Operators of Open Rack v3 halls want one person to add or swap a server from the cold aisle, without tools and without undoing cables. They need a compute sled: a single-processor server, two of which stand side by side in an existing 2OU tray. The tray holds the fans, which draw air from front to rear, and the connector for 48 V and data. The sled is sold as a barebone. Buyers add processor, memory, drives and cards, and change drives while it runs. Its serial number must be readable from the front at any time.

We expect to sell 3,000 a year. The maker is a sheet-metal and electronics shop with no press big enough to stamp a chassis, and no welding line.

| Need | Target or limit |
|---|---|
| Room | two sleds in 537 mm of width; 92.7 mm high; 860 mm long over everything |
| Tray's fixed pins | 4 mm, one each side, 33 mm above the bay floor, 709 mm ahead of the seated plug's rear face |
| Tray's connector | floats; up to 150 N to mate |
| Hand force | 50 N to seat the sled; 30 N on any latch |
| Supply | 48 V, up to 1,600 W |
| Air | 70 l/s at 35 °C; at most 25 K warmer at the outlet |
| Processor | LGA 4677, 350 W; 600 to 1,300 N on the socket; case at most 85 °C |
| Memory | eight DDR5 modules |
| Cards | two full-height and two low-profile PCIe x16, 167.65 mm long |
| Drives | two E1.S, 9.5 mm |
| Front ports | RJ45, mini DisplayPort, USB-C; power and identify buttons |
| Mass | 8 kg with processor and drives |
| Works cost | 1,300 US dollars as a barebone |

**Design reasoning**

**What the brief comes down to**

- Current: 1,600 W / 48 V = 33 A at the rear plug. At 12 V it would be 133 A.
- Air: 1,600 W / (1.15 kJ/m³K × 70 l/s) = 20 K rise, if the sled lets all 70 l/s through.
- Seating: 150 N at the connector against 50 N at the hand, so the sled needs at least 3:1 of leverage, and more for friction.
- Front: four cards, two drives and the ports share one face with the air inlet.

**Fitting cards, drives and ports across one front**

1. *Cards lie flat, two deep, in the lower half.* A full-height bracket is 120 mm long and cannot stand in 92.7 mm. Two slots at 20.32 mm pitch put the cages' tops 44.4 mm above the bay floor, which leaves the upper half to air.

2. *The card brackets overlap.* Brackets, their fastenings, the port panel and the drive bays would need 270 mm end to end. Between the walls there are 260.7 mm. The low-profile slots therefore sit 2 mm further back than the full-height ones, and the bracket tongues pass each other by 9.4 mm through a common double wall.

3. *Drives stand on edge.* Two at 12 mm pitch take 24 mm of width. Stacked flat they would take 34 mm, and the front is full.

4. *The motherboard starts behind the cards.* A board running under the cages would push them up into the air's path. The length limit allows cards and board in line: cages to 203 mm behind the grille, then a 252 × 503 mm board. Cabled risers join them.

**A chassis without a stamping press or welding**

5. *The pan is one piece of 1.0 mm galvanised steel, punched and bent.* Floor and walls weigh about 315 cm³ × 7.85 g = 2.5 kg. Aluminium of 1.5 mm would save 1.2 kg that the mass limit doesn't ask for, and costs more. Ribs 2 mm deep stiffen the floor and serve as runners. One is 74 mm wide, to make room for the solder side of the lowest card.

6. *The card cages are riveted back to back.* They lift out as one, with risers and cards, once the grille, two foot screws and the card clamp's small screw are off and the riser cables are unplugged. Tabs in the floor and in the grille's foot take a push on the front.

**Seating 150 N with one hand**

7. *A U-shaped handle works a pair of jaws on the tray's pins.* Pushing directly takes three times the permitted force. Two separate levers need two hands to seat the plug squarely. A jack screw needs a tool. The pivots lie 9 mm below the pins. Involute jaws keep that 9 mm lever constant and push level. At the near edge of the bar, 44 mm from the pivot, a hand pushing along the swing needs 150 × 9 / 44 = 31 N before friction.

8. *The front jaws stop the sled just under 7 mm short; the rear jaws draw it home.* The whole swing is 60 degrees. The guide pins lead the plug's face by 9 mm, so they are in the tray's connector before the handle pulls.

9. *The arms are 1.5 mm steel outside the walls, on flush rivets.* That makes the sled 266.1 mm wide, and two take 532.2 mm. A sprung stainless catch inside the left arm stands over a pin of the handle, and one finger pushes it back. A stainless leaf on the right wall, the sled stop, keeps the sled from sliding right out of the tray and falling. Its nose stands out as far as the arms and meets the tray's pin when the sled is 210 mm out. With 2 kg of cards the centre of gravity then lies (5.8 × 350 + 2 × 85) / 7.8 = 282 mm behind the grille and 62 mm behind the pin, still inside the tray. A finger frees the stop through a hole in the wall, 55 mm ahead of the pin.

**Getting 350 W out under a low ceiling**

10. *Copper sink with four heat pipes.* The fins are 118 mm long and the processor's lid 69.5 mm, so the pipes carry heat to the ends. The fins give about 0.38 m² of surface.

11. *An air baffle.* The fins' gaps add up to 20 cm². Above them, 33 mm of open height across the sled would offer more than 80 cm², and most air would take that way. A clear polycarbonate wall leaves large openings only at the fins, the memory and the chipset; slits of 3 to 4 mm stay open above it and under the motherboard.

12. *Springs set the socket load.* Each of four shoulder screws bottoms, so its torque doesn't matter. Each spring gives about 215 N, an estimate to be tested. Two pilot pins on one side let the sink go on one way only.

13. *The grille has 53 × 8 square holes,* 3.8 mm at 4.8 mm pitch, which is 61% open.

**Power close to the load**

14. *48 V runs to two converters on the motherboard.* Together they give 2 × 70 A × 12 V = 1,680 W. One would fall short by half. Four 100 A regulators share the processor's 350 W / 1.8 V = 194 A.

**Drives that change while running**

15. *Each drive rides in a moulded carrier with a lever.* Pressing a button frees the lever, whose heel then draws the drive the first 3.5 mm out of its socket. A key in the bay's floor stops a carrier that is upside down.

16. *The serial number goes on a tag* that pulls out 35 mm beside the drives, because the front has no free face for a label.

**How the pieces are made**

| Pieces | Process | What it asks of the shape |
|---|---|---|
| Pan, grille, cages, sled stop | turret punch, brake; drive cage closed on a multi-slide | reliefs at bends, ribs with 45 degree sides |
| Handle, catch, plates, clamp, port bracket | laser; brake for handle and bracket, multi-slide for the clamp | 0.2 to 0.3 mm of play in pivot holes |
| Slot blanks, finger strips | progressive die | constant sheet, simple bends |
| Carriers, levers, release buttons, tag | injection moulding | a middle parting plane; one slide at most |
| Sink base | milling, nickel plating | round groove ends |
| Fins | stamped strip, zipped and soldered | flanges at foot and top |
| Boards | etched, placed, reflowed | parts mainly on one side |

Small dies pay for the blanks and strips, which repeat. The pan gets no tool of its own.

**Bought:** screws, standoffs, clinch pins, connectors, guide modules, converters, regulators, heat pipes, cables.

**Order of assembly**

1. Clinch standoffs into the pan; rivet on the catch, then the handle.
2. Fit backplane and tag to the drive cage; screw the cage to the wall, and the sled stop behind it.
3. Fit the port panel.
4. Put insulator, backplate and bolster on the motherboard; screw it down with guide pins and plug.
5. Fit processor (the buyer's), heat sink and baffle.
6. Rivet the card cages together, add blanks and risers, drop them in, and fit the clamp.
7. Plug the cables; screw on the grille.
8. Push the carriers home with their levers open, then shut them.

**Check against the brief**

- Width: met, 532.2 of 537 mm for two.
- Height: met, 91 of 92.7 mm over the handle.
- Length: met, 776 of 860 mm from handle to guide pins.
- Tray pins: met, 24 + 9 = 33 mm up and 719 − 10 = 709 mm ahead of the plug's rear face; with the handle shut, the rear jaws stand 0.15 mm behind them.
- Seating force: 31 N without friction; to be tested.
- Latches: drive button 4 N × 3.6 / 1.1 = 13 N on its lowest rib, catch 3 to 4 N, sled stop about 12 N; all estimates, to be tested.
- Supply: met by rating; plug 50 A, converters 1,680 W. At full load each converter carries about 65 A of its 70 A, so they must share evenly and keep that rating in the warm air behind the processor; that and the board's own heating at 33 A are to be tested.
- Air: 20 K at 70 l/s. The sled's resistance is estimated at 300 Pa for 67 l/s, and a little more at 70; to be tested with the tray's fans.
- Processor case: estimated 74 to 78 °C; to be tested.
- Socket load: estimated 680 to 870 N over the tolerances, after the backplate's bow; to be tested.
- Memory, drives, ports and buttons: met in number and kind: eight slots, two bays, three ports, two buttons.
- Cards: four x16 sockets, and 171 mm of room for 167.65 mm of length, but missed in lanes; each riser's two x8 cables leave eight lanes a card when both its slots are filled. Each riser needs four such cables, and room for their headers has to be found on riser and motherboard.
- Serial number: its place is the tag, which pulls out while the sled runs; each sled's own number is to be marked there at assembly.
- Swap: met without tools, as catch, handle and sled stop work by hand; at the rear, 48 V and data mate blind. Cables at cards or front ports must still be undone, so the buyer has to say whether any will stay plugged there.
- Mass: estimated 5.8 kg; to be weighed.
- Works cost: not costed; parts and labour have to be priced against the 1,300 dollars before release. Precoated steel, a punched pan and one pattern of sink for the regulators and the chipset serve it.

**Trade-offs, and hazards still to be mended**

- Only the left arm is latched, so the shut handle is not for carrying the sled. People will carry it that way all the same: catch, rivets and bar must be sized and load-tested for jolts and 10 kg, as memory and cards add about 2 kg to the limit of 8 kg; perhaps in thicker steel. The open handle has no detent and falls shut unless it is held; whether it needs one is to be tried on the tray.
- Drives get little air at 12 mm pitch. At 12 W each their cases may reach 70 to 75 °C, and they may throttle. Cases that hot can burn a hand that changes them: levers, carriers and backplane need larger vents, to be tested against the touch limits of IEC 62368-1. The gap between the drives stays 2.5 mm, so vents alone may not do. The port film is to carry a hot-surface mark, 5 mm high, above the network jack; the model's film is still plain.
- Tapped collars in 1 mm sheet hold only about four threads, so screw torque must be controlled. The card clamp's M2 screw may only be nipped.
- The sled stop works on one side only, and its square nose stays on the pin by friction. It is to be tested on the tray's pins with 10 kg and a jerk, also with the sled pushed over to the left, away from the pin. The nose stands out 1.7 mm from the wall, and side play may reach 537 / 2 − 266.1 = 2.4 mm, so it can miss a short pin. The pins' length is yet to be asked of the buyer; unless they are long enough to centre the sled, the left wall needs a stop too.

**Carrying, hot drives and halved lanes**

The model that follows still lacks three changes: a handle proven for carrying, larger vents and the hot-surface mark for the drives, and the risers' further cables. All hold up its release: the first two because people can be hurt, the cables because the brief asks for x16.

design.py (build123d, millimetres) builds the pieces and their assembly, and ends with product, the parts list, where each made piece names the folder of its shop programs. Its other words: bodies: what moves as one, the first standing still; joins: how the copies of a body hold; joints: a tree, each at 0 in the pose drawn; after: joints that move first; holds_by: the pair that keeps a setting, or hand, or load; stops: copies that meet at the end of a range; followers: pushed along until they touch; springs: their two ends; cables: drawn only; order: each copy with the way it comes from, and how far; show: about six seconds of the product at work; stands: false if it is held, hung or bolted down; mounted: what a wall, door or bench holds; comes_out: pulls right out; pushed: stays until it is moved on; bends: pressed aside as the other moves; part_of: the larger machine; yearly: how many are made in a year; spec: the ratings, loads, sizes and flows of such a product; tools: tool points with their payload. Part 1 of 2:

FILE: design.py
"""Half-width 2OU compute node for Open Rack v3. x across, y back from the grille's face, z up from the floor ribs."""
from itertools import pairwise
from math import cos, degrees, radians, sin

from build123d import *


CUT = Mode.SUBTRACT
UP = (Align.CENTER, Align.CENTER, Align.MIN)
DOWN = (Align.CENTER, Align.CENTER, Align.MAX)
SIDES = (-1, 1)


def polar(centre, radius, angle):
    return centre[0] + radius * cos(radians(angle)), centre[1] + radius * sin(radians(angle))


def row(first, pitch, count):
    return [first + pitch * k for k in range(count)]


def facing(at, way, along=None):
    """A frame at a point, with its z along way."""
    return Plane(at, x_dir=along or ((0, 1, 0) if way[0] else (1, 0, 0)), z_dir=way).location


# Sheet
T, THIN, FOIL = 1.0, 0.8, 0.1
BEND_R = 0.8
BEND = BEND_R + T  # from the outside corner to where a bend begins
CLINCH_HOLE, PIN_D, M3_CLEAR = 4.2, 4.0, 3.4
COLLAR_H = 1.0
CSK_D, CSK_HOLE = 5.0, 3.6
RIVET_HOLE = 3.1
DRAFT = 0.5
PLAY = 0.3  # in fits between cut pieces

# Pan
HALF, HEIGHT, DEPTH = 262.7 / 2, 90, 740
BASE = 2  # underside of the floor, above its ribs
FLOOR, INNER = BASE + T, HALF - T
FRONT, REAR, WALL_TOP = -12, 712, 89
NOTCH_Y, NOTCH_Z = (208, 308), 81.5
RETURN_Y, RETURN_W, RETURN_TOP, RETURN_FOOT = -6, 5, 77.6, {-1: 30.2, 1: 45.3}
DECK = BASE + 4  # top of the floor's standoffs
RIB_W, RIB_R, BEAD_W, BEAD_H, BEAD_Z, BEAD_Y = 20, 3, 2, 1, 77, (36, 640)
# As (x, width, ys); the wide one makes room for the solder side of the lowest card
FLOOR_RIBS = [(-87, 74, (12, 172)), (60, RIB_W, (32, 140)), *[(s * 60, RIB_W, (226, 686)) for s in SIDES]]
WALL_PEG = (320, 71.5)

# Grille
GRILLE_FOOT, VENT, VENT_R, VENT_PITCH, VENT_COUNT, VENT_Z = 45.2, 3.8, 0.7, 4.8, (53, 8), 67.8
GRILLE_SCREWS = [(16, 56), (16, 80)]
TIE_W, TIE_Y, TIE_TOP, PANEL_TIE = 10, 14, 48.5, 87  # tabs of the cages and the port panel, in the grille's foot

# Handle and catch, as (y, z)
ARM_T, ARM_R, ARM_X, HEM_R = 1.5, 1.2, HALF + 0.2, 0.75
BAR_Y, BAR_Z, BAR_LIP = (-48, -28), 2, 2 * (HEM_R + ARM_T)
HANG = Pos(0, 0, BAR_LIP - BAR_Z - ARM_T)  # the bar's hem hangs in front of the tray's floor
PIVOT, PIVOT_D, PIVOT_HEAD, PIVOT_TAIL, SWING = (10, 24), 5, 6.8, 3.5, 60
CAM_R, STROKE = 9, 7  # the tray's 4 mm pins lie so far above the pivots, and the jaws move the node so far
STOP_R, STOP_ANGLE = 12.5, 238
STOP_PIN, LATCH_PIN, CLINCH_PIN_L = polar(PIVOT, STOP_R, STOP_ANGLE), (-27.2, 11.5), 5
CATCH_T, CATCH_X, CATCH_PIVOT, CATCH_D, CATCH_TAIL, CATCH_SWING = 1.2, INNER - 0.1, (-18, 36), 4, 3, 10
CATCH_NOTCH, CATCH_CSK = (35, 42), dict(d=4.3, hole=CATCH_TAIL + 0.1)
CATCH_SPRING = dict(wire=0.9, radius=2.9, pitch=0.95, start=49.5, sweep=870.5, legs=(15, 10))
CATCH_SPRING_FRAME = facing((CATCH_T - CATCH_X + 0.5, *CATCH_PIVOT), (1, 0, 0))
CATCH_ANCHOR = polar(polar(CATCH_PIVOT, 5.35, 200), 8, 290)

# Sled stop, on the right wall; its nose meets the tray's pin when the node is 210 mm out
SLED_STOP_Y, SLED_STOP_Z, SLED_STOP_NOSE, SLED_STOP_TOP = (126, 232), (13.5, 31.5), 222, PIVOT[1] + CAM_R + T / 2
SLED_STOP_SCREWS, SLED_STOP_PUSH, SLED_STOP_HOLE = [(131, 18), (131, 27)], (165, 22.5), 16  # the hole lies below the pin's way

# Card cages; brackets, slot pitch and card plane to PCIe CEM
SLOT_PITCH, BRACKET_W, TONGUE_W, TAB_L, TAB_HOLE, CARD_OFFSET = 20.32, 18.42, 10.2, 10.6, 7.7, 7.17
SLOT_Z = row(13.2, SLOT_PITCH, 2)
WEB_Z, WINDOW_H, CAGE_TOP, CAGE_END = sum(SLOT_Z) / 2, 13.3, 44.4, 203
HEX_AF, HEX_PITCH = 3, 3.8
WEB_RIB_W, WEB_RIB_H, WEB_SLOT, WEB_PITCH = 3, 0.7, (4.1, 1), 6.1
FINGER_W, FINGER_PITCH = 4, 6.28
CAGE_WALL, CAGE_RIVETS = -49.2, [(y, 24) for y in (15, 100, 175)]  # riveted back to back, the cages lift out as one
FOOT_X, FOOT_Y, KEY_W = -38, (25, 150), 8
# side: the way from the riser wall to the brackets' tabs; lip: the depth of the ledge under the tabs; stand: the riser's standoffs
LOW = dict(side=-1, y=2, ledge=-124, lip=9.5, window=-54.5, slots=row(-113.8, WEB_PITCH, 10), fingers=row(-117.5, FINGER_PITCH, 11),
           keys=(-105, -70), tie=-114, stand=6, length=79.2, tongue=5.8, hexes=(6.7, 20, 4), hole=5)
FULL = dict(side=1, y=0, ledge=64.2, lip=8.1, window=-40.6, slots=row(-34.6, WEB_PITCH, 16), fingers=row(-43.5, FINGER_PITCH, 17),
            keys=(-20, 35), tie=54, stand=4, length=120, tongue=8.2, hexes=(4.8, 31, 3), hole=6.5)
CLAMP_AXIS, CLAMP_BORE, CLAMP_PIN_L, CLAMP_FACE, CLAMP_SWING = (69, -5.5), 1.6, 36, -12.9, 116
CLAMP_TAB, CLAMP_LOCK, LOCK_D = (57.1, 16.7, 28.4), (60.4, WEB_Z), 2  # the screw stands clear of the bend behind it

# Port panel, as (x, z)
PANEL_X, PANEL_TOP, FILM_X, FILM_T = (72.3, 102.6), 43.8, 73.8, 0.25
BUTTONS, BUTTON_D = [(80.6, 31.9), (95.8, 31.9)], 4.6
LAMPS, LAMP_D = [(75.3, 35.9), (75.3, 30.3)], 2.8
VIDEO, VIDEO_SIZE = (80.6, 22.3), (5.4, 8.3)  # mini DisplayPort
USB, USB_SIZE = (79.1, 9.4), (3.2, 8.9)  # USB-C
JACK, JACK_SIZE = (96, 15.7), (12.2, 15.7)  # RJ45
PANEL_POSTS, PANEL_GAP, PANEL_FEET = [(88.2, 37.5), (85.3, 9.5)], 16, [(93, 33), (93, 45)]
SWITCH_H, SWITCH_TRAVEL, CAP_GAP = 9.5, 0.25, 0.5
SIDE_GASKET_T, TOP_GASKET = 7.5, (PANEL_X[1] - PANEL_X[0], 8, 2)  # free sizes; they are squeezed by 26 and 30%

# Drive bays; drives to EDSFF E1.S, 9.5 mm
DRIVE_T, DRIVE_H, DRIVE_L, DRIVE_PITCH, DRIVE_EAR = 9.5, 33.75, 118.75, 12, 7.5
BAY_X = (INNER - T - 2 * DRIVE_PITCH, INNER - T)
BAY_Z, BAY_H, BAY_MOUTH, BAY_BROW, BAY_END, BACKPLANE_Y = 5.8, 34.2, -10.5, -5, 118.5, 121.5
DRIVE_X = row(BAY_X[0] + DRIVE_PITCH / 2, DRIVE_PITCH, 2)
MIDDLE_RIB, SIDE_RIB, BAY_RIB_Y = dict(l=14, w=1.3, r=0.6, h=0.65), dict(l=14, w=2, r=0.9, h=0.9), (28, 98)
BAY_SCREWS, BACKPLANE_SCREWS = [(48, 46.2), (100, 46.2)], [(98.9, 23), (117, 46.2)]
BAY_VENT, BAY_VENT_Y, BACKPLANE_VENT = 7, (100, 110), (30, 5)
BAY_KEY, LIP_NOTCHES = dict(w=2, l=2.2), (112.7, 119.7, 125.3)  # the key stops the lugs of a carrier that is upside down
TAG_T, TAG_H, TAG_Z, TAG_POSTS, TAG_TRAVEL = 1.4, 12.5, 21.75, (60, 75), 35
TAG_X = BAY_X[0] - T - 0.1 - TAG_T / 2

# Carrier, as (y, z) from the lever's face and the bay's floor
CARRIER_Y, FACE_W, CHANNEL, CHEEK_Y, BACK_Y = -12, 9.4, 6.8, 2.05, (9.8, 11.5)
LEVER_PIVOT, LEVER_T, LEVER_TOP, LEVER_SWING = (4.2, 3.7), 2, 28, 55
HEEL, EJECT = (0.2, 0.1), 3.5  # the lever's heel bears on the cage's lip and draws the drive out so far
SPINE_Y, CLAW_Y, CLAW_BACK, CLAW_TIP, LUG = 3.6, 5.55, (7.6, 0), (6.8, -2.4), (0.9, 5, 1.4)
KEY_PIVOT, KEY_T, KEY_Z, KEY_SWING, KEY_SPRING_Z = (6.8, 29), 1.6, (28.4, 34.8), 15, 32.6
HINGE_D, HINGE_L, LEVER_VENTS, DRIVE_SCREWS = 1.5, 9, row(16.2, 3.9, 3), [(15.5, 6), (15.5, 28)]
LEVER_SPRING = dict(wire=0.3, radius=1.15, pitch=0.35, start=190.6, sweep=1559.4, legs=(5, 6.15))
KEY_SPRING = dict(wire=0.4, outer=2.6, length=BACK_Y[0] - KEY_T)

# Boards, each in its own frame with the parts on +z
PCB_T, MAIN_T, PCB_HOLE = 1.6, 2.0, 3.2
MAIN_X, MAIN_Y, MAIN_TOP = 126, (205, 708), DECK + MAIN_T
MAIN_SCREWS = [(x, y) for ys, xs in (((212, 700), (-120, 0, 120)), ((357, 523), (-120, -84, 8, 120)), ((610,), (-84, 84))) for y in ys for x in xs]
CPU = (-38, 440)
MEMORY_PITCH, BANKS = 9, [CPU[0] + s * 63.5 for s in SIDES]
MEMORY = [(x, CPU[1]) for bank in BANKS for x in row(bank - 1.5 * MEMORY_PITCH, MEMORY_PITCH, 4)]
BUMPERS = [(bank, CPU[1] + s * 28) for bank in BANKS for s in SIDES]  # under the memory slots
MAIN_SIGNAL = [(-98, 228), (-84, 256), (-30, 260), (24, 228), (-56, 268)]
MAIN_POWER, MAIN_PANEL, MAIN_PLUG = [(-110, 250), (-8, 252), (62, 250)], (95, 228), (65, MAIN_Y[1] - 10)
PLUG_H, PLUG_EAR, EAR_H, GUIDE_X, GUIDE_D, GUIDE_SCREW = 12, 25, 4, 38, 5, 5.5
PLUG_SCREWS = [(MAIN_PLUG[0] + s * PLUG_EAR, MAIN_PLUG[1]) for s in SIDES]
GUIDES = [(MAIN_PLUG[0] + s * GUIDE_X, MAIN_PLUG[1]) for s in SIDES]
GUIDE_SCREWS = [(x, y + s * GUIDE_SCREW) for x, y in GUIDES for s in SIDES]
MAIN_HOLES = MAIN_SCREWS + PLUG_SCREWS + GUIDE_SCREWS
REGULATORS, CONVERTERS, CHIPSET = [(CPU[0] + t * 19, CPU[1] + s * 82) for s in SIDES for t in SIDES], [(s * 32, 595) for s in SIDES], (80, 400)
REGULATOR, CONVERTER = (36, 23, 7), (58.4, 22.8, 10)  # the converters are eighth bricks
CHIP_SINK, CONVERTER_SINK = dict(fins=7, pitch=5.8, length=25, height=30), dict(fins=9, pitch=7.2, length=60, height=36)
MAIN_FRAME = Pos(0, 0, DECK)
PANEL_FRAME = facing((0, PANEL_GAP + PCB_T, 0), (0, -1, 0))
BACKPLANE_FRAME = facing((0, BACKPLANE_Y + PCB_T, 0), (0, -1, 0))
BACKPLANE_POST = (DRIVE_X[1], BACKPLANE_Y + PCB_T + CLINCH_HOLE / 2 + 0.1)  # it backs the board's free corner
PANEL_HEADER, BACKPLANE_SIGNAL, BACKPLANE_POWER = (93, 27), (88, 22), (100, 42)
DRIVE_SOCKETS = [(x, BAY_Z + BAY_H / 2) for x in DRIVE_X]
SLOT_Y, RISER_Y = 59.05 + 30, (32, 214)  # PCIe CEM: the key lies 59.05 behind the bracket's face, the socket's middle 30 further

# Processor stack
PLATE, BACKPLATE_T, BOLSTER_T, POST_D, POST_L = (78, 118), 2.5, 1.5, 7.1, 8
BACKPLATE_Z = DECK - FILM_T - BACKPLATE_T
SINK_POSTS = [(s * 31, t * 51) for s in SIDES for t in SIDES]
BOLSTER_SCREWS = [(s * 15, t * 51) for s in SIDES for t in SIDES]
PILOTS, PILOT_D, PILOT_L = [(22.5, s * 54) for s in SIDES], 3, 12  # both on one side, so the sink goes on one way only
SOCKET, PACKAGE = (62, 82, 4.3), (56.5, 77.5, 4.2)  # LGA 4677
SINK_Z, SINK_T, SINK_R, SINK_HOLE, SHOULDER_L = MAIN_TOP + SOCKET[2] + PACKAGE[2], 4.5, 3, 5.3, 25
CLIP_D, CLIP_T, CLIP_Z = 3.2, 0.6, 0.8  # DIN 6799; the clips keep screws and springs on the sink
PIPE, PIPE_X, GROOVE_W = (8, 106, 3), row(-15, 10, 4), 8.1
FIN_T, FIN_PITCH, FIN_H, LONG_FINS, SHORT_FINS = 0.3, 1.5, 35, (PLATE[1], 32), (84, 10)
SINK_SPRING = dict(wire=1.7, outer=8.8, length=BACKPLATE_Z + POST_L + SHOULDER_L - SINK_Z - SINK_T)
BAFFLE_T, BAFFLE_X, BAFFLE_LIP, MEMORY_TOP = 1.5, INNER - BEAD_H - 0.2, 20, MAIN_TOP + 35.5
BAFFLE_Y = CPU[1] + BAFFLE_T / 2  # its wall stands across the middle of the fins


# Features. Each works on the part that is being built.
def across(axis, at=0):
    """The sketch plane square to an axis: (y, z), (x, z) or (x, y)."""
    return {"x": Plane.YZ.offset(at), "y": Plane.XZ.offset(-at), "z": Plane.XY.offset(at)}[axis]


def block(xs, ys, zs, mode=Mode.ADD):
    with Locations((sum(xs) / 2, sum(ys) / 2, sum(zs) / 2)):
        Box(*[abs(b - a) for a, b in (xs, ys, zs)], mode=mode)


def pierce(axis, at, points, d, reach=3):
    with BuildSketch(across(axis, at)) as holes:
        with Locations(*points):
            Circle(d / 2)
    extrude(holes.sketch, reach, both=True, mode=CUT)


def fold(axis, span, line, t, r=BEND_R):
    """Sheet that lies left of a line (right, if t is negative) and is bent at its corners."""
    points = [Vector(p) for p in line]
    lefts = [(b - a).normalized().rotate(Axis.Z, 90) for a, b in pairwise(points)]
    middle = [p + (a + b) * (t / 2 / (1 + a.dot(b))) for p, a, b in zip(points, lefts[:1] + lefts, lefts + lefts[-1:])]
    with BuildSketch(across(axis, sum(span) / 2)) as section:
        with BuildLine():
            FilletPolyline(*middle, radius=r + abs(t) / 2)
        trace(line_width=abs(t))
    extrude(section.sketch, abs(span[1] - span[0]) / 2, both=True)


def tie(x, top):
    """A tab that rises from a top flange into the grille, so that a push on the front is borne at the top too."""
    fold("x", (x - TIE_W / 2, x + TIE_W / 2), [(9, top), (TIE_Y, top), (TIE_Y, TIE_TOP)], -T)


def emboss(frame, l, w, r, h, t=T):
    """A rib with a flat top of l x w and walls at 45 degrees."""
    with BuildPart() as rib:
        for grow, z in ((h, 0), (0, h)):
            with BuildSketch(Plane.XY.offset(z)):
                RectangleRounded(l + 2 * grow, w + 2 * grow, r + grow)
        loft(ruled=True)
    add(frame * rib.part)
    add(frame * Pos(0, 0, -t) * rib.part, mode=CUT)


def collars(frames, t=T):
    """Extruded holes, tapped M3, about four threads deep."""
    with Locations(*frames):
        Cylinder((3 + t) / 2, COLLAR_H, align=UP)
        Cylinder(3 / 2, 3, mode=CUT)


def countersinks(frames, d, hole):
    with Locations(*frames):
        Cylinder(hole / 2, 4, mode=CUT)
        Cone(hole / 2, d / 2, (d - hole) / 2, align=DOWN, mode=CUT)


def turned(profile):
    """A solid of revolution about z, from its (radius, z) outline."""
    with BuildPart() as part:
        with BuildSketch(Plane.XZ):
            Polygon((0, profile[0][1]), *profile, (0, profile[-1][1]), align=None)
        revolve(axis=Axis.Z)
    return part.part


# Forms in the sheets: frames on the face that they rise from
PAN_RIBS = [(facing((x, sum(ys) / 2, BASE), (0, 0, -1), (0, 1, 0)), dict(l=ys[1] - ys[0], w=w, r=RIB_R, h=BASE)) for x, w, ys in FLOOR_RIBS]
PAN_RIBS += [(facing((s * INNER, sum(BEAD_Y) / 2, BEAD_Z), (-s, 0, 0)), dict(l=BEAD_Y[1] - BEAD_Y[0], w=BEAD_W, r=0.9, h=BEAD_H)) for s in SIDES]
WALL_SCREWS = [facing((s * HALF, *at), (s, 0, 0)) for s, places in ((-1, GRILLE_SCREWS), (1, GRILLE_SCREWS), (1, BAY_SCREWS), (1, SLED_STOP_SCREWS)) for at in places]
CATCH_SEAT = facing((-HALF, *CATCH_PIVOT), (-1, 0, 0))
PIVOT_SEATS, PIVOT_CSK = [facing((s * (ARM_X + ARM_T), *PIVOT), (s, 0, 0)) for s in SIDES], dict(d=PIVOT_HEAD + PLAY, hole=PIVOT_D + PLAY)
GRILLE_COLLARS = [facing((s * (INNER - THIN), *at), (-s, 0, 0)) for s in SIDES for at in GRILLE_SCREWS]
BAY_COLLARS = [facing((INNER - T, *at), (-1, 0, 0)) for at in BAY_SCREWS]
SLED_STOP_COLLARS = [facing((INNER - T, *at), (-1, 0, 0)) for at in SLED_STOP_SCREWS]
BAY_LANCE = facing((sum(BAY_X) / 2, BAY_MOUTH + BEND + T + BAY_KEY["l"] / 2, BAY_Z), (0, 0, 1))
BAY_RIBS = [(facing((sum(BAY_X) / 2, y, z), (0, 0, s), (0, 1, 0)), MIDDLE_RIB) for y in BAY_RIB_Y for z, s in ((BAY_Z, 1), (BAY_Z + BAY_H, -1))]
BAY_RIBS += [(facing((x, y, TAG_Z), (s, 0, 0)), SIDE_RIB) for y in BAY_RIB_Y for x, s in zip(BAY_X, (1, -1))]
LOW_COLLARS = [facing((LOW["ledge"] + T, LOW["y"] + T - LOW["hole"], z + TAB_HOLE), (1, 0, 0)) for z in SLOT_Z]
FULL_PEGS, PEG = [facing((FULL["ledge"], T - FULL["hole"], z + TAB_HOLE), (1, 0, 0)) for z in SLOT_Z], dict(d=3, h=0.6)
FEET = [(FOOT_X, y) for y in FOOT_Y]
FLOOR_POSTS = MAIN_HOLES + FEET


def web_rib(cage):
    first, last = cage["slots"][0], cage["slots"][-1]
    return facing(((first + last) / 2, cage["y"], WEB_Z), (0, -1, 0)), dict(l=last - first + 7, w=WEB_RIB_W, r=1.4, h=WEB_RIB_H)


def riser_layout(cage):
    """A riser's frame, and the places of its card sockets, screws and plugs in it. The plugs stand behind a half-length card."""
    s = cage["side"]
    return dict(frame=facing((CAGE_WALL + s * cage["stand"], 0, 0), (s, 0, 0), (0, s, 0)),
                sockets=[(s * (cage["y"] + T + SLOT_Y), z + s * CARD_OFFSET) for z in SLOT_Z],
                screws=[(s * 38, WEB_Z + s * CARD_OFFSET), (s * 143, WEB_Z), (s * 198, 37)],
                signal=[(s * y, 29) for y in (178, 190)], power=(s * 205, 23))


LOW_RISER, FULL_RISER = riser_layout(LOW), riser_layout(FULL)

# Chassis
def make_pan():
    end = REAR - BEND
    with BuildPart() as pan:
        fold("y", (FRONT, end), [(-HALF, WALL_TOP), (-HALF, BASE), (HALF, BASE), (HALF, WALL_TOP)], T)
        with BuildSketch(Plane.YZ):
            Polygon((NOTCH_Y[0], WALL_TOP), (NOTCH_Y[0] + 5, NOTCH_Z), (NOTCH_Y[1] - 5, NOTCH_Z), (NOTCH_Y[1], WALL_TOP), align=None)
            Polygon((end - 6, WALL_TOP), (end, WALL_TOP - 6), (end, WALL_TOP), align=None)
        extrude(amount=HALF, both=True, mode=CUT)
        block((-HALF, HALF), (FRONT, 0), (RETURN_TOP, WALL_TOP), CUT)
        for s, foot in RETURN_FOOT.items():
            block((0, s * HALF), (FRONT, RETURN_Y + BEND), (foot - 2, WALL_TOP), CUT)
            fold("z", (foot, RETURN_TOP), [(s * HALF, 0), (s * HALF, RETURN_Y), (s * (HALF - RETURN_W), RETURN_Y)], -s * T)
        block((-HALF, -HALF + 2.6), (FRONT, RETURN_Y + BEND + 1.25), (RETURN_FOOT[-1] - 2, CATCH_NOTCH[1]), CUT)
        block((0.7 - HALF, RETURN_W - HALF), (RETURN_Y, RETURN_Y + T), (RETURN_FOOT[-1], CATCH_NOTCH[0]))  # it hangs free of the wall
        with BuildSketch(across("x", -HALF)):  # the ear that carries the catch
            Polygon((FRONT, 11.5), (FRONT, 40), (-20.5, 40), (-22.5, 38), (-22.5, 22), align=None)
        extrude(amount=T, dir=(1, 0, 0))
        fold("z", (45, 82), [(-HALF, end - 3), (-HALF, REAR), (-HALF + RETURN_W, REAR)], -T)
        pierce("z", BASE, [*FLOOR_POSTS, *PANEL_FEET, CLAMP_AXIS, BACKPLANE_POST], CLINCH_HOLE)
        for cage in (LOW, FULL):
            for x in cage["keys"]:
                block((x - KEY_W / 2 - 0.2, x + KEY_W / 2 + 0.2), (cage["y"] - 0.2, cage["y"] + T + 0.2), (0, DECK), CUT)
        for s in SIDES:
            pierce("x", s * HALF, [PIVOT], PIVOT_TAIL + 0.1)
            pierce("x", s * HALF, [STOP_PIN], PIN_D)
            pierce("x", s * HALF, [WALL_PEG], CLINCH_HOLE)
        block((INNER, HALF), (SLED_STOP_NOSE - PLAY, SLED_STOP_Y[1] + PLAY), (SLED_STOP_Z[1], SLED_STOP_TOP + PLAY), CUT)
        pierce("x", HALF, [SLED_STOP_PUSH], SLED_STOP_HOLE)
        countersinks(WALL_SCREWS, CSK_D, CSK_HOLE)
        countersinks([CATCH_SEAT], **CATCH_CSK)
        for frame, size in PAN_RIBS:
            emboss(frame, **size)
    return pan.part

def make_grille():
    bend = BEND_R + THIN
    with BuildPart() as vent:
        with BuildSketch():
            RectangleRounded(VENT, VENT, VENT_R)
        extrude(amount=2, both=True)
    vents = [facing((0, 0, VENT_Z), (0, -1, 0)) * place * vent.solid() for place in GridLocations(VENT_PITCH, VENT_PITCH, *VENT_COUNT)]
    with BuildPart() as grille:
        fold("x", (bend - INNER, INNER - bend), [(20, HEIGHT), (0, HEIGHT), (0, GRILLE_FOOT), (TIE_Y + 5, GRILLE_FOOT)], THIN)
        fold("z", (GRILLE_FOOT + bend, HEIGHT - bend), [(-INNER, 24), (-INNER, 0), (INNER, 0), (INNER, 24)], THIN)
        for xs in ((-126, -123), (61.4, 67.4)):
            block(xs, (0, bend + 0.3), (GRILLE_FOOT, GRILLE_FOOT + bend + 0.1), CUT)
        for x in (LOW["tie"], FULL["tie"], PANEL_TIE):
            block((x - TIE_W / 2 - 0.5, x + TIE_W / 2 + 0.5), (TIE_Y - PLAY, TIE_Y + T + PLAY), (GRILLE_FOOT, GRILLE_FOOT + THIN), CUT)
        collars(GRILLE_COLLARS, THIN)
    return grille.part - vents


def jaw(reach, lead):
    """The point of a jaw that bears on the tray's pin at reach behind the pivot. The jaws are involutes, so they push level."""
    return Vector(PIVOT) + Vector(reach, CAM_R).rotate(Axis.Z, degrees((reach + lead) / CAM_R))


def make_handle():
    out, root, front = ARM_X + ARM_T, BAR_Z + ARM_T + ARM_R, BAR_Y[0] + ARM_T + HEM_R
    slot, inset = PIN_D + 0.5, degrees(0.2 / STOP_R)  # the slot's ends stop the swing
    seat = (PIN_D + PLAY) / 2
    hook = [jaw(seat + share * STROKE, -seat) for share in (0, 0.55, 1)]  # draws the node home
    tooth = [jaw(reach, radians(SWING) * CAM_R - STROKE + PLAY + PIN_D / 2) for reach in (7, 4.7, 0)]  # pushes it out, and stops it within the hook's reach
    hub = [Vector(PIVOT) + (point - Vector(PIVOT)) * (1 - seat / CAM_R) for point in (tooth[-1], jaw(0, 0))]
    with BuildPart() as handle:
        with BuildSketch(Plane.YZ.offset(ARM_X)) as arm:
            with BuildLine():
                Polyline(hook[-1], (11.6, 39.2), (18, 36), (21.5, 26), (21.5, 6.3), (3, 6.3), (-6, 8.5), (BAR_Y[1], root + 1.5), (BAR_Y[1], root), (front, root),
                         (front, 8), (-20, 22), (-3, 22), (-2, 30), tooth[0])
                ThreePointArc(*tooth)
                Polyline(tooth[-1], *hub)
                RadiusArc(hub[-1], hook[0], -seat)
                ThreePointArc(*hook)
            make_face()
            fillet(arm.vertices().filter_by(lambda v: v.Y > 6.25 and not 0 < v.X < 14), 3)
            fillet(arm.vertices().sort_by(Axis.Y)[-1], 1)
            with BuildLine():
                arc = CenterArc(PIVOT, STOP_R, STOP_ANGLE + inset, SWING - 2 * inset)
            trace(line_width=slot, mode=CUT)
            with Locations(arc @ 0, arc @ 1):
                Circle(slot / 2, mode=CUT)
        extrude(amount=ARM_T, dir=(1, 0, 0))
        mirror(about=Plane.YZ)
        fold("y", (front, BAR_Y[1]), [(-out, root + 1), (-out, BAR_Z), (out, BAR_Z), (out, root + 1)], ARM_T, ARM_R)
        with BuildSketch(Plane.YZ):
            with BuildLine():
                lead = Line((front + 3, BAR_Z + ARM_T / 2), (front, BAR_Z + ARM_T / 2))
                turn = JernArc(lead @ 1, lead % 1, (BAR_LIP - ARM_T) / 2, 180)
                Line(turn @ 1, turn @ 1 + (15, 0))
            trace(line_width=ARM_T)
        extrude(amount=out - 4, both=True)
        pierce("x", -out, [LATCH_PIN], PIN_D)
        countersinks(PIVOT_SEATS, **PIVOT_CSK)
    return handle.part


def make_catch():
    """Its foot stands over the handle's pin. A finger pushes its front edge back, and its tail stops it both ways in the wall's notch."""
    foot, (low, high), tail = (Vector(LATCH_PIN) - Vector(CATCH_PIVOT)).length - PIN_D / 2 - 0.2, CATCH_NOTCH, RETURN_Y + 2
    nose, heel = (polar(CATCH_PIVOT, foot, angle) for angle in (244, 256))
    stop = [Vector(CATCH_PIVOT) + (Vector(y, high) - Vector(CATCH_PIVOT)).rotate(Axis.Z, -CATCH_SWING) for y in (tail, RETURN_Y - 2)]
    with BuildPart() as catch:
        with BuildSketch(Plane.YZ.offset(-CATCH_X)) as plate:
            with BuildLine():
                Polyline(heel, (-23, 9), (-15.5, 9), (-13, low), (tail, low), *stop, (-21.5, 40.2), (-26.5, 26), nose)
                RadiusArc(nose, heel, -foot)
            make_face()
            fillet(plate.vertices().filter_by(lambda v: v.X < -11 and not 10 < v.Y < 20), 2.5)
            fillet(plate.vertices().sort_by(Axis.X)[0], 0.5)
            with Locations(CATCH_PIVOT):
                Circle((CATCH_D + PLAY) / 2, mode=CUT)
            with Locations(CATCH_ANCHOR):
                Circle(PIN_D / 2, mode=CUT)
        extrude(amount=CATCH_T, dir=(1, 0, 0))
    return catch.part


def make_sled_stop():
    """A leaf spring inside the right wall. Its nose stands out through the wall, square in front and sloped behind, so the tray's pin passes it on the way in only."""
    (front, back), (low, high), out = SLED_STOP_Y, SLED_STOP_Z, ARM_X + ARM_T
    with BuildPart() as stop:
        block((INNER - T, INNER), (front, back), (low, high))
        fold("y", (SLED_STOP_NOSE, back), [(INNER - T, high - 1), (INNER - T, SLED_STOP_TOP), (out, SLED_STOP_TOP)], -T)
        with BuildSketch(Plane.XY.offset(high)):
            Polygon((out, SLED_STOP_NOSE + 2), (out, back), (HALF - 0.1, back), align=None)
        extrude(amount=3, mode=CUT)
        collars(SLED_STOP_COLLARS)
    return stop.part


def pivot_rivet_profile(staked=True):
    """On the wall's outer face. The head lies flush in the arm; staked, the tail's end spreads to 1.5 times its width."""
    tail, top, spread, height = PIVOT_TAIL / 2, ARM_X + ARM_T - HALF, 1.5, 0.6
    end = [(spread * tail, -T - height), (spread * tail, -T), (tail, -T)] if staked else [(tail, -T - height * spread**2)]
    return end + [(tail, 0), (PIVOT_D / 2, 0), (PIVOT_D / 2, top - (PIVOT_HEAD - PIVOT_D) / 2), (PIVOT_HEAD / 2, top)]


def catch_rivet_profile(staked=True):
    """On the wall's inner face. The shoulder carries catch and spring; staked, the tail fills the wall's countersink."""
    tail, rim, shoulder, head = CATCH_TAIL / 2, CATCH_CSK["d"] / 2, 4.7, 3.5
    end = [(rim, -T), (tail, rim - tail - T)] if staked else [(tail, -T - 0.32)]
    return end + [(tail, 0), (CATCH_D / 2, 0), (CATCH_D / 2, shoulder), (head, shoulder), (head, shoulder + 0.7), (head - 0.3, shoulder + 1)]


def make_pivot_rivet():
    return turned(pivot_rivet_profile())


def make_catch_rivet():
    return turned(catch_rivet_profile())


def make_torsion_spring(wire, radius, pitch, start, sweep, legs):
    rise = pitch * sweep / 360
    with BuildPart() as spring:
        with BuildSketch(Plane.XY.offset(-wire / 2)):
            Circle(radius + wire / 2)
            Circle(radius - wire / 2, mode=CUT)
        extrude(amount=rise + wire)
        for angle, turn, z, leg in ((start, -90, 0, legs[0]), (start + sweep, 90, rise, legs[1])):
            with Locations(Plane((*polar((0, 0), radius, angle), z), z_dir=(*polar((0, 0), 1, angle + turn), 0))):
                Cylinder(0.49 * wire, leg, align=UP)
    return spring.part


def make_coil_spring(wire, outer, length):
    with BuildPart() as spring:
        Cylinder(outer / 2, length, align=UP)
        Cylinder(outer / 2 - wire, length, align=UP, mode=CUT)
    return spring.part


# Card cages
def make_cage(cage):
    s, y, wall, ledge = cage["side"], cage["y"], CAGE_WALL, cage["ledge"]
    foot, shoulder, tip = FLOOR + 0.2, CAGE_TOP - BEND, y - cage["lip"]
    with BuildPart() as part:
        fold("z", (foot, shoulder), [(wall, CAGE_END), (wall, y), (ledge - s * T, y), (ledge - s * T, tip)], s * T)
        block((ledge, ledge - s * T), (tip, y - 1.2), (shoulder, CAGE_TOP + 0.4))
        block((ledge, ledge - s * T), (tip, y - 4), (0, DECK + 0.3), CUT)
        block((wall, wall + s * T), (y + 7, CAGE_END), (0, DECK + BEND), CUT)
        fold("x", (wall + s * BEND, ledge - s * BEND), [(y, shoulder - 1), (y, CAGE_TOP), (y + 10, CAGE_TOP)], -T)
        tie(cage["tie"], CAGE_TOP)
        pierce("x", wall, CAGE_RIVETS, RIVET_HOLE)
        for x in cage["keys"]:
            block((x - KEY_W / 2, x + KEY_W / 2), (y, y + T), (BASE - 0.5, foot))
        for z in SLOT_Z:
            block((cage["window"], ledge), (y - 1.2, y + T), (z - WINDOW_H / 2, z + WINDOW_H / 2), CUT)
            block((wall, wall + s * (BEND + 0.1)), (y, 4.1), (z - TONGUE_W / 2 - 0.2, z + TONGUE_W / 2 + 0.2), CUT)
        for x in cage["fingers"]:
            block((x - FINGER_W / 2 - 0.2, x + FINGER_W / 2 + 0.2), (y, y + 2), (shoulder - 0.1, CAGE_TOP), CUT)
        pierce("x", wall, [(s * u, v) for u, v in riser_layout(cage)["screws"]], CLINCH_HOLE)
        frame, size = web_rib(cage)
        emboss(frame, **size)
        with BuildSketch(across("y", y)):
            with Locations(*[(x, WEB_Z) for x in cage["slots"]]):
                SlotOverall(*WEB_SLOT)
            if cage is FULL:
                with Locations((-43.2, WEB_Z)):
                    SlotOverall(5.4, WEB_SLOT[1])
        extrude(amount=2, both=True, mode=CUT)
        if cage is LOW:
            for z in (WEB_Z - 1.3, WEB_Z + 1.3):  # they run on through the bend
                block((-53.6, wall), (y, 4.1), (z - 0.7, z + 0.7), CUT)
            collars(LOW_COLLARS)
        else:
            for at in FOOT_Y:
                fold("y", (at - 5, at + 5), [(wall, DECK + 4), (wall, DECK), (FOOT_X + 5, DECK)], T)
            pierce("z", DECK, FEET, M3_CLEAR)
            back = CLAMP_FACE + T  # the tab that the clamp is screwed to
            fold("z", (WEB_Z - 4, WEB_Z + 4), [(ledge, tip + 1), (ledge, back), (CLAMP_LOCK[0] - 2, back)], -T)
            pierce("y", back, [CLAMP_LOCK], LOCK_D)
            with Locations(*FULL_PEGS):
                Cylinder(PEG["d"] / 2, PEG["h"], align=UP)
                with Locations((0, 0, -T)):
                    Cylinder(PEG["d"] / 2, PEG["h"], align=UP, mode=CUT)
    return part.part


def make_blank(cage):
    """A vented PCIe bracket. x runs from the tab's outer face to the tongue, y = 0 is the face that lies on the cage."""
    length, (first, columns, count), up = cage["length"], cage["hexes"], -cage["side"]
    neck, edge, tongue = length - cage["tongue"], BRACKET_W / 2, TONGUE_W / 2
    with BuildPart() as blank:
        with BuildSketch(Plane.XZ):
            Polygon((2, 0), (length, 0), (length, tongue - 1.2), (length - 1.2, tongue), (neck, tongue), (neck, edge - 2), (neck - 2, edge), (2, edge), align=None)
            mirror(about=Plane.XZ)
            for k, x in enumerate(row(first, HEX_PITCH * cos(radians(30)), columns)):
                with Locations((x, 0)), GridLocations(0, HEX_PITCH, 1, 7 - count if k % 2 else count):
                    RegularPolygon(HEX_AF / 2, 6, major_radius=False, mode=CUT)
        extrude(amount=-THIN)
        fold("z", (-edge, edge), [(2.5, THIN), (0, THIN), (0, -1.8)], THIN)
        with BuildSketch(Plane.YZ) as tab:
            Polygon((-1.8, -up * 6.8), (-TAB_L, -up * 6.8), (-TAB_L, up * 11), (-1.8, up * 11), align=None)
            fillet(tab.vertices().group_by(Axis.X)[0], 1.5)
            with Locations((-cage["hole"], up * TAB_HOLE)):
                Circle(M3_CLEAR / 2, mode=CUT)
        extrude(amount=THIN, dir=(1, 0, 0))
    return blank.part


def make_cage_fingers(cage):
    """It clips over the rear edges of the cage's slots, and its fingers press on the grille."""
    y, xs, under = cage["y"], cage["fingers"], CAGE_TOP - T
    with BuildPart() as strip:
        for x in xs:
            fold("x", (x - FINGER_W / 2, x + FINGER_W / 2),
                 [(y + 4.5, under + 0.04), (y + 1.4, under - 0.45), (y + 1.4, CAGE_TOP), (y + 6, CAGE_TOP), (y + 9.5, GRILLE_FOOT)], FOIL, 6 * FOIL)
        block((xs[0] - FINGER_W / 2, xs[-1] + FINGER_W / 2), (y + 2.8, y + 5.2), (CAGE_TOP, CAGE_TOP + FOIL))
    return strip.part


def make_clamp():
    """A flap on an upright pin. Shut, its two fingers keep the brackets' tabs on their pegs."""
    (x, y), tab, top = CLAMP_AXIS, FULL["ledge"] + THIN, DECK + CLAMP_PIN_L - 0.2
    side, (end, *zs) = x + CLAMP_BORE + T, CLAMP_TAB
    with BuildPart() as clamp:
        with BuildSketch(Plane.XY.offset(DECK)):
            with BuildLine():
                CenterArc(CLAMP_AXIS, CLAMP_BORE + T / 2, 0, 270)
            trace(line_width=T)
        extrude(amount=top - DECK)
        fold("z", (DECK, top), [(tab + BEND, CLAMP_FACE), (side, CLAMP_FACE), (side, y)], T)
        for finger in ((DECK, zs[0] - 1.2), (zs[1] + 1.2, top)):
            fold("z", finger, [(x, CLAMP_FACE), (tab, CLAMP_FACE), (tab, y)], -T)
        block((end, x), (CLAMP_FACE, CLAMP_FACE + T), zs)
        fillet(clamp.edges().filter_by(Axis.Y).group_by(Axis.X)[0], 1.5)
        pierce("y", CLAMP_FACE, [CLAMP_LOCK], LOCK_D + 0.4)
    return clamp.part


def make_pad(size):
    with BuildPart() as pad:
        with BuildSketch():
            RectangleRounded(*size[:2], 0.5)
        extrude(amount=size[2])
    return pad.part


def make_side_gasket():
    """It presses on the low blanks' tabs, and is stepped so that their screws' heads lift past it."""
    with BuildPart() as gasket:
        with BuildSketch(across("x", -INNER)):
            Polygon((-10, 4), (1.5, 4), (1.5, 17.5), (-5, 17.5), (-5, 27), (-10, 27), align=None)
        extrude(amount=SIDE_GASKET_T, dir=(1, 0, 0))
    return gasket.part


# Port panel
def port_openings(lamp_d):
    with Locations(*BUTTONS):
        Circle(BUTTON_D / 2 + 0.25, mode=CUT)
    with Locations(*LAMPS):
        Circle(lamp_d / 2, mode=CUT)
    for at, (w, h), r in ((VIDEO, VIDEO_SIZE, 1), (USB, USB_SIZE, 1.7)):
        with Locations(at):
            RectangleRounded(w + 0.4, h + 0.4, r, mode=CUT)
    with Locations((JACK[0] + 1, JACK[1])):
        Rectangle(JACK_SIZE[0] + 2.4, JACK_SIZE[1] + 0.4, mode=CUT)


def make_port_bracket():
    left, right = PANEL_X
    with BuildPart() as bracket:
        with BuildSketch(Plane.XZ):
            Polygon((left, FLOOR + 0.2), (82.8, FLOOR + 0.2), (82.8, FLOOR + BEND + 0.5), (84, FLOOR + BEND + 0.5), (84, FLOOR + BEND),
                    (right, FLOOR + BEND), (right, PANEL_TOP - BEND), (left, PANEL_TOP - BEND), align=None)
            port_openings(LAMP_D)
        extrude(amount=-T)
        fold("x", PANEL_X, [(0, PANEL_TOP - 3), (0, PANEL_TOP), (12, PANEL_TOP)], -T)
        tie(PANEL_TIE, PANEL_TOP)
        fold("x", (84, right), [(0, FLOOR + 3), (0, FLOOR), (PANEL_FEET[1][1] + 7, FLOOR)], T)
        pierce("y", 0, PANEL_POSTS, CLINCH_HOLE)
        pierce("z", FLOOR, PANEL_FEET, M3_CLEAR)
    return bracket.part


def make_port_film():
    with BuildPart() as film:
        with BuildSketch(Plane.XZ):
            with Locations((FILM_X, FLOOR + 0.6)):
                RectangleRounded(PANEL_X[1] - FILM_X, PANEL_TOP - FLOOR - 1, 0.8, align=Align.MIN)
            port_openings(LAMP_D + 0.7)
        extrude(amount=FILM_T)
    return film.part


def make_button_cap():
    """z = 0 is the switch's top; three crush ribs grip the plunger, and the shoulder keeps the cap behind the bracket."""
    shoulder = PANEL_GAP - SWITCH_H - T - CAP_GAP
    with BuildPart() as cap:
        with Locations((0, 0, -2)):
            Cone(3, 2.9, shoulder + 2, align=UP)
        with Locations((0, 0, shoulder)):
            Cone(BUTTON_D / 2, BUTTON_D / 2 - 0.05, 3 + CAP_GAP, align=UP)
        fillet(cap.edges().sort_by(Axis.Z)[-1], 0.8)
        Cylinder(1.85, 2, align=DOWN, mode=CUT)
        with PolarLocations(1.95, 3):
            Cylinder(0.3, 2, align=DOWN)
        Cone(1.4, 1.25, shoulder + 2.3, align=UP, mode=CUT)
    return cap.part


def make_pull_tag():
    """It slides on two standoffs in the drive cage's wall; x = 0 is the middle of the blade."""
    nose, end = BAY_MOUTH + BEND - 0.3, TAG_POSTS[1] + TAG_TRAVEL
    with BuildPart() as tag:
        block((-TAG_T / 2, TAG_T / 2), (nose, end + 6), (-TAG_H / 2 + 0.6, TAG_H / 2 - 0.6))
        with BuildSketch(across("y", nose)):
            Ellipse(1.8, TAG_H / 2)
        extrude(amount=3)
        with BuildSketch(Plane.YZ):
            with Locations(((TAG_POSTS[0] + end) / 2, 0)):
                SlotCenterToCenter(end - TAG_POSTS[0], CLINCH_HOLE + 0.2)
            with Locations(*[(TAG_POSTS[1] + 1.3, s * 2.85) for s in SIDES]):  # a springy neck keeps the tag in
                Circle(1, mode=CUT)
        extrude(amount=1, both=True, mode=CUT)
    return tag.part

# Drive bays
def make_drive_cage():
    (left, right), roof, under = BAY_X, BAY_Z + BAY_H, BAY_Z - T
    lips, mouth, end = (left + BEND_R, right - BEND_R), BAY_MOUTH + BEND, BAY_END - BEND
    with BuildPart() as cage:
        fold("y", (mouth, end), [(right, roof - 0.2), (right, BAY_Z), (left, BAY_Z), (left, roof), (lips[1], roof)], T)
        block((left - T, right), (mouth, BAY_BROW + BEND), (roof - BEND_R, roof + T), CUT)
        fold("x", lips, [(0, roof), (BAY_BROW, roof), (BAY_BROW, GRILLE_FOOT - 0.3)], -T)
        fold("x", lips, [(mouth + 1, BAY_Z), (BAY_MOUTH, BAY_Z), (BAY_MOUTH, FLOOR)], T)
        fold("y", (36, 112), [(right - 3, roof), (INNER, roof), (INNER, 50.5)], T)
        fold("x", lips, [(end - 2, roof), (BAY_END, roof), (BAY_END, 52)], T)
        fold("z", (12, 34), [(left, end - 2), (left, BAY_END), (93, BAY_END)], T)
        for x in DRIVE_X:  # the levers' claws go in here
            block((x - 3.7, x + 1.6), (CARRIER_Y + CLAW_Y - 0.05, CARRIER_Y + 10.3), (under, BAY_Z), CUT)
        for x in LIP_NOTCHES:
            block((x - 0.6, x + 0.6), (BAY_MOUTH, BAY_MOUTH + T), (FLOOR, FLOOR + 0.7), CUT)
        with Locations(BAY_LANCE):
            Box(BAY_KEY["w"], BAY_KEY["l"], T, align=DOWN, mode=CUT)
            with Locations((0, -BAY_KEY["l"] / 2, -T)):
                Box(BAY_KEY["w"], T, BAY_KEY["l"] + T / 2, align=UP)
        for y in BAY_VENT_Y:
            with Locations(*[(x, y, roof) for x in DRIVE_X], *[facing((left, y, TAG_Z + s * 10), (1, 0, 0)) for s in SIDES]):
                Box(BAY_VENT, BAY_VENT, 2 * T, mode=CUT)
        pierce("y", BAY_END, BACKPLANE_SCREWS, CLINCH_HOLE, T)
        pierce("x", right, [PIVOT], 8, T)
        pierce("x", left, [(y, TAG_Z) for y in TAG_POSTS], CLINCH_HOLE)
        collars(BAY_COLLARS)
        for frame, size in BAY_RIBS:
            emboss(frame, **size)
    return cage.part


def drafted(width):
    """Draws the pending (y, z) sketch out to both sides of the parting plane x = 0."""
    half = extrude(amount=width / 2, taper=DRAFT, mode=Mode.PRIVATE)
    add([half, half.mirror(Plane.YZ)])

def carrier_core():
    """The channel between the cheeks, with a slope in its back wall that stops the open lever's claw, and the vents."""
    root, tip = (Vector(LEVER_PIVOT) + (Vector(at) - Vector(LEVER_PIVOT)).rotate(Axis.Z, LEVER_SWING) for at in (CLAW_BACK, CLAW_TIP))
    end = root + (tip - root) * (BACK_Y[1] - root.X) / (tip.X - root.X)
    with BuildPart() as core:
        with BuildSketch(across("y", -10)):
            with Locations((0, BAY_H / 2)):
                Rectangle(CHANNEL + 0.35, BAY_H + 6)
        extrude(amount=10 + BACK_Y[0], dir=(0, 1, 0), taper=DRAFT)
        fillet(core.edges().filter_by(Axis.Z).group_by(Axis.Y)[-1], 0.4)
        with BuildSketch(Plane.YZ):
            Polygon(root, (root.X, -2), (end.X, -2), end, align=None)
        extrude(amount=CHANNEL / 2 - 0.15, both=True)
        for z in LEVER_VENTS:
            block((-2.2, 2.2), BACK_Y, (z - 4.3, z - 1.5))
        with Locations(facing((0, BACK_Y[0], KEY_SPRING_Z), (0, -1, 0))):
            Cylinder(0.8, 1.5, align=UP, mode=CUT)
    return core.part


def make_carrier():
    top, nose = BAY_H - 0.2, LEVER_PIVOT[0] - CHEEK_Y
    with BuildPart() as carrier:
        with BuildSketch(Plane.YZ) as side:
            Polygon((CHEEK_Y, LEVER_PIVOT[1] - nose), (BACK_Y[0], LEVER_PIVOT[1] - nose), (BACK_Y[0], 0.2), (BACK_Y[1], 0.2), (BACK_Y[1], top),
                    (2.76, top), (CHEEK_Y, 31.4), align=None)  # the button stops on the slope
            fillet(side.vertices().group_by(Axis.X)[0].sort_by(Axis.Y)[0], nose)
        drafted(DRIVE_T)
        block((-DRIVE_T / 2 - LUG[0], DRIVE_T / 2 + LUG[0]), (BACK_Y[1] - LUG[1], BACK_Y[1]), (top - LUG[2], top))
        add(carrier_core(), mode=CUT)
        for y, z in DRIVE_SCREWS:
            block((-2, 0), (BACK_Y[1] - 0.2, y + 3), (z - 3, z + 3))
        pierce("x", 0, DRIVE_SCREWS, 2.3)
        pierce("x", 0, [LEVER_PIVOT, KEY_PIVOT], HINGE_D - 0.01, DRIVE_T)
    return carrier.part


def lever_core():
    """The recess in the lever's face, its three vents and two lamp holes."""
    with BuildPart() as core:
        with BuildSketch(across("y", 0.6)):
            with Locations((0, 17.85)):
                RectangleRounded(6.4, 18.5, 0.6)
        extrude(amount=10.6)
        with BuildSketch(across("y", SPINE_Y)):
            with Locations(*[(0, z) for z in LEVER_VENTS]):
                RectangleRounded(4, 2.7, 0.5)
            with Locations((-1.3, 11.9), (1.3, 11.9)):
                Circle(0.8)
        extrude(amount=SPINE_Y)
    return core.part


def make_lever():
    y, z = LEVER_PIVOT
    with BuildPart() as lever:
        with BuildSketch(Plane.YZ):
            with BuildLine():
                Polyline(HEEL, (HEEL[0] + 0.4, HEEL[1]), (LEVER_T, 1.9), (LEVER_T, LEVER_TOP), (0, LEVER_TOP), (0, 7))
                RadiusArc((0, 7), HEEL, -120)
            make_face()
        drafted(FACE_W)
        with BuildSketch(Plane.YZ):  # the tongue that the button holds
            Polygon((KEY_T + 0.05, 26), (3.2, 26.8), (3.2, 28.3), (2.2, 29.3), (KEY_T + 0.05, 29.3), align=None)
        extrude(amount=2.2, both=True)
        block((-3, 3), (1.5, SPINE_Y), (9, 26.8))
        with BuildSketch(Plane.YZ.offset(1.2)):  # hub and claw; the spring lies beside them
            with Locations(LEVER_PIVOT):
                Circle(2.1)
            Polygon((1.5, z - 1.5), (y, z - 1.5), (CLAW_Y, 0.4), (CLAW_Y, CLAW_TIP[1]), CLAW_TIP, CLAW_BACK, (CLAW_BACK[0], 2.4),
                    (SPINE_Y, 7.5), (SPINE_Y, 9), (1.5, 9), align=None)
        extrude(amount=-4.2)
        add(lever_core(), mode=CUT)
        pierce("x", 0, [LEVER_PIVOT], HINGE_D + 0.15, DRIVE_T)
    return lever.part


def make_release_button():
    y, z = KEY_PIVOT
    with BuildPart() as button:
        with BuildSketch(Plane.YZ):
            Polygon((0.6, KEY_Z[0]), (KEY_T, KEY_Z[0]), (KEY_T, KEY_Z[1]), (0.4, KEY_Z[1]), (0, KEY_Z[1] - 0.4), (0, KEY_Z[0] + 0.6), align=None)
        drafted(FACE_W)
        for at, width in zip(row(30.1, 1.65, 3), (4.1, 3.7, 3.3)):
            block((-width / 2, width / 2), (-0.3, 0.2), (at - 0.35, at + 0.35))
        with BuildSketch(Plane.YZ):  # the arm; its tail rests on the carrier's back
            Polygon((1, 29.7), (4.2, 29.7), (y - 1, z - 1.3), (BACK_Y[0] - 0.05, 26.2), (BACK_Y[0] - 0.05, 27.4), (y + 0.8, 31), (1, 31), align=None)
        extrude(amount=1.5, both=True)
        with BuildSketch(Plane.YZ):
            with Locations(KEY_PIVOT):
                Circle(1.8)
        extrude(amount=3, both=True)
        with Locations(facing((0, KEY_T - 0.2, KEY_SPRING_Z), (0, 1, 0))):
            Cylinder(0.8, 1.4, align=UP)
        pierce("x", 0, [KEY_PIVOT], HINGE_D + 0.15, DRIVE_T)
    return button.part


def make_carrier_fingers():
    """Stuck on a cheek at x = 0; four fingers bow out to the neighbour or the cage, and two tails press on the drive's case."""
    reach, zs = (DRIVE_PITCH - DRIVE_T) / 2 - FOIL, row(-6.9, 4.6, 4)
    with BuildPart() as strip:
        for z in zs:
            fold("z", (z - 1.5, z + 1.5), [(0, BACK_Y[1]), (0, 9), (reach, 5), (reach - 0.5, 3.8)], FOIL, 4 * FOIL)
        for z in zs[1:3]:
            fold("z", (z - 1.5, z + 1.5), [(0, BACK_Y[1]), (0, 13), (0.6, 16), (0, 21), (0.4, 22.5)], -FOIL, 4 * FOIL)
        block((0, FOIL), (9.5, BACK_Y[1]), (zs[0] - 1.5, zs[-1] + 1.5))
    return strip.part


# Boards
def make_board(outline, holes, t=PCB_T, posts=(), vent=None):
    with BuildPart() as board:
        with BuildSketch() as face:
            Polygon(*outline, align=None)
            fillet(face.vertices(), 1)
            if vent:
                with Locations(vent):
                    SlotOverall(*BACKPLANE_VENT, rotation=90, mode=CUT)
        extrude(amount=t, dir=(0, 0, 1))
        pierce("z", 0, holes, PCB_HOLE)
        if posts:
            pierce("z", 0, posts, POST_D + 0.5)
    return board.part


def corners(xs, ys):
    return [(xs[0], ys[0]), (xs[1], ys[0]), (xs[1], ys[1]), (xs[0], ys[1])]


def at_cpu(points):
    return [(CPU[0] + x, CPU[1] + y) for x, y in points]


def make_motherboard():
    return make_board(corners((-MAIN_X, MAIN_X), MAIN_Y), MAIN_HOLES + at_cpu(BOLSTER_SCREWS), MAIN_T, at_cpu(SINK_POSTS))


def make_low_riser():
    front, rear = (-y for y in RISER_Y)
    return make_board([(rear, 11), (-139, 11), (-139, 1.6), (front, 1.6), (front, 44), (rear, 44)], LOW_RISER["screws"])


def make_full_riser():
    return make_board(corners(RISER_Y, (14, 46.5)), FULL_RISER["screws"])


def make_panel_board():
    return make_board(corners((PANEL_X[0], 102.4), (4.4, 42.4)), PANEL_POSTS)


def make_backplane():
    return make_board(corners((82, 129.5), (5, 50.5)), BACKPLANE_SCREWS, vent=(sum(BAY_X) / 2, BAY_Z + BAY_H / 2))


def make_insulator():
    with BuildPart() as film:
        with BuildSketch():
            with Locations((0, sum(MAIN_Y) / 2)):
                RectangleRounded(2 * MAIN_X + 2, MAIN_Y[1] - MAIN_Y[0] + 2, 3)
        extrude(amount=FILM_T)
        pierce("z", 0, MAIN_HOLES + at_cpu(BOLSTER_SCREWS), 6)
        pierce("z", 0, at_cpu(SINK_POSTS), 8)
    return film.part


# Processor stack
def make_frame_plate(t, window, post_hole, screw_hole, pilots=()):
    with BuildPart() as plate:
        with BuildSketch():
            RectangleRounded(PLATE[0] + 2, PLATE[1] + 2, 4)
            RectangleRounded(*window, 2, mode=CUT)
        extrude(amount=t)
        pierce("z", 0, SINK_POSTS, post_hole)
        pierce("z", 0, BOLSTER_SCREWS, screw_hole)
        if pilots:
            pierce("z", 0, pilots, PILOT_D)
    return plate.part


def make_backplate():
    return make_frame_plate(BACKPLATE_T, (24, 36), POST_D, 3)


def make_bolster():
    return make_frame_plate(BOLSTER_T, (SOCKET[0] + 2, SOCKET[1] + 2), POST_D + 0.5, M3_CLEAR, PILOTS)


def make_sink_base():
    with BuildPart() as base:
        with BuildSketch():
            RectangleRounded(*PLATE, SINK_R)
        extrude(amount=SINK_T)
        with BuildSketch(Plane.XY.offset(SINK_T)):
            with Locations(*[(x, 0) for x in PIPE_X]):
                SlotOverall(PIPE[1] + 0.1, GROOVE_W, rotation=90)
        extrude(amount=-PIPE[2], mode=CUT)
        pierce("z", 0, SINK_POSTS, SINK_HOLE, SINK_T)
        pierce("z", 0, PILOTS, PILOT_D + PLAY, SINK_T)
    return base.part


def make_fins(length, count):
    """A zipper stack: plates in x and y, stacked along z, with flanges at the foot and the top."""
    width = (count - 1) * FIN_PITCH + FIN_T
    with BuildPart() as stack:
        with BuildSketch(Plane.YZ):
            Rectangle(FIN_H, width, align=Align.MIN)
            with Locations(*[(FIN_T, z) for z in row(FIN_T, FIN_PITCH, count - 1)]):
                Rectangle(FIN_H - 2 * FIN_T, FIN_PITCH - FIN_T, align=Align.MIN, mode=CUT)
        extrude(amount=length)
    return stack.part


def fins_at(x, length, count):
    return facing((CPU[0] + x - (count - 1) * FIN_PITCH / 2 - FIN_T / 2, CPU[1] - length / 2, SINK_Z + SINK_T), (1, 0, 0))


def make_extruded_sink(fins, pitch, length, height):
    fin, root = 1.2, 3
    with BuildPart() as sink:
        with BuildSketch(Plane.XZ):
            Rectangle((fins - 1) * pitch + fin, height, align=(Align.CENTER, Align.MIN))
            with Locations((0, root)), GridLocations(pitch, 0, fins - 1, 1):
                Rectangle(pitch - fin, height, align=(Align.CENTER, Align.MIN), mode=CUT)
        extrude(amount=length / 2, both=True)
    return sink.part
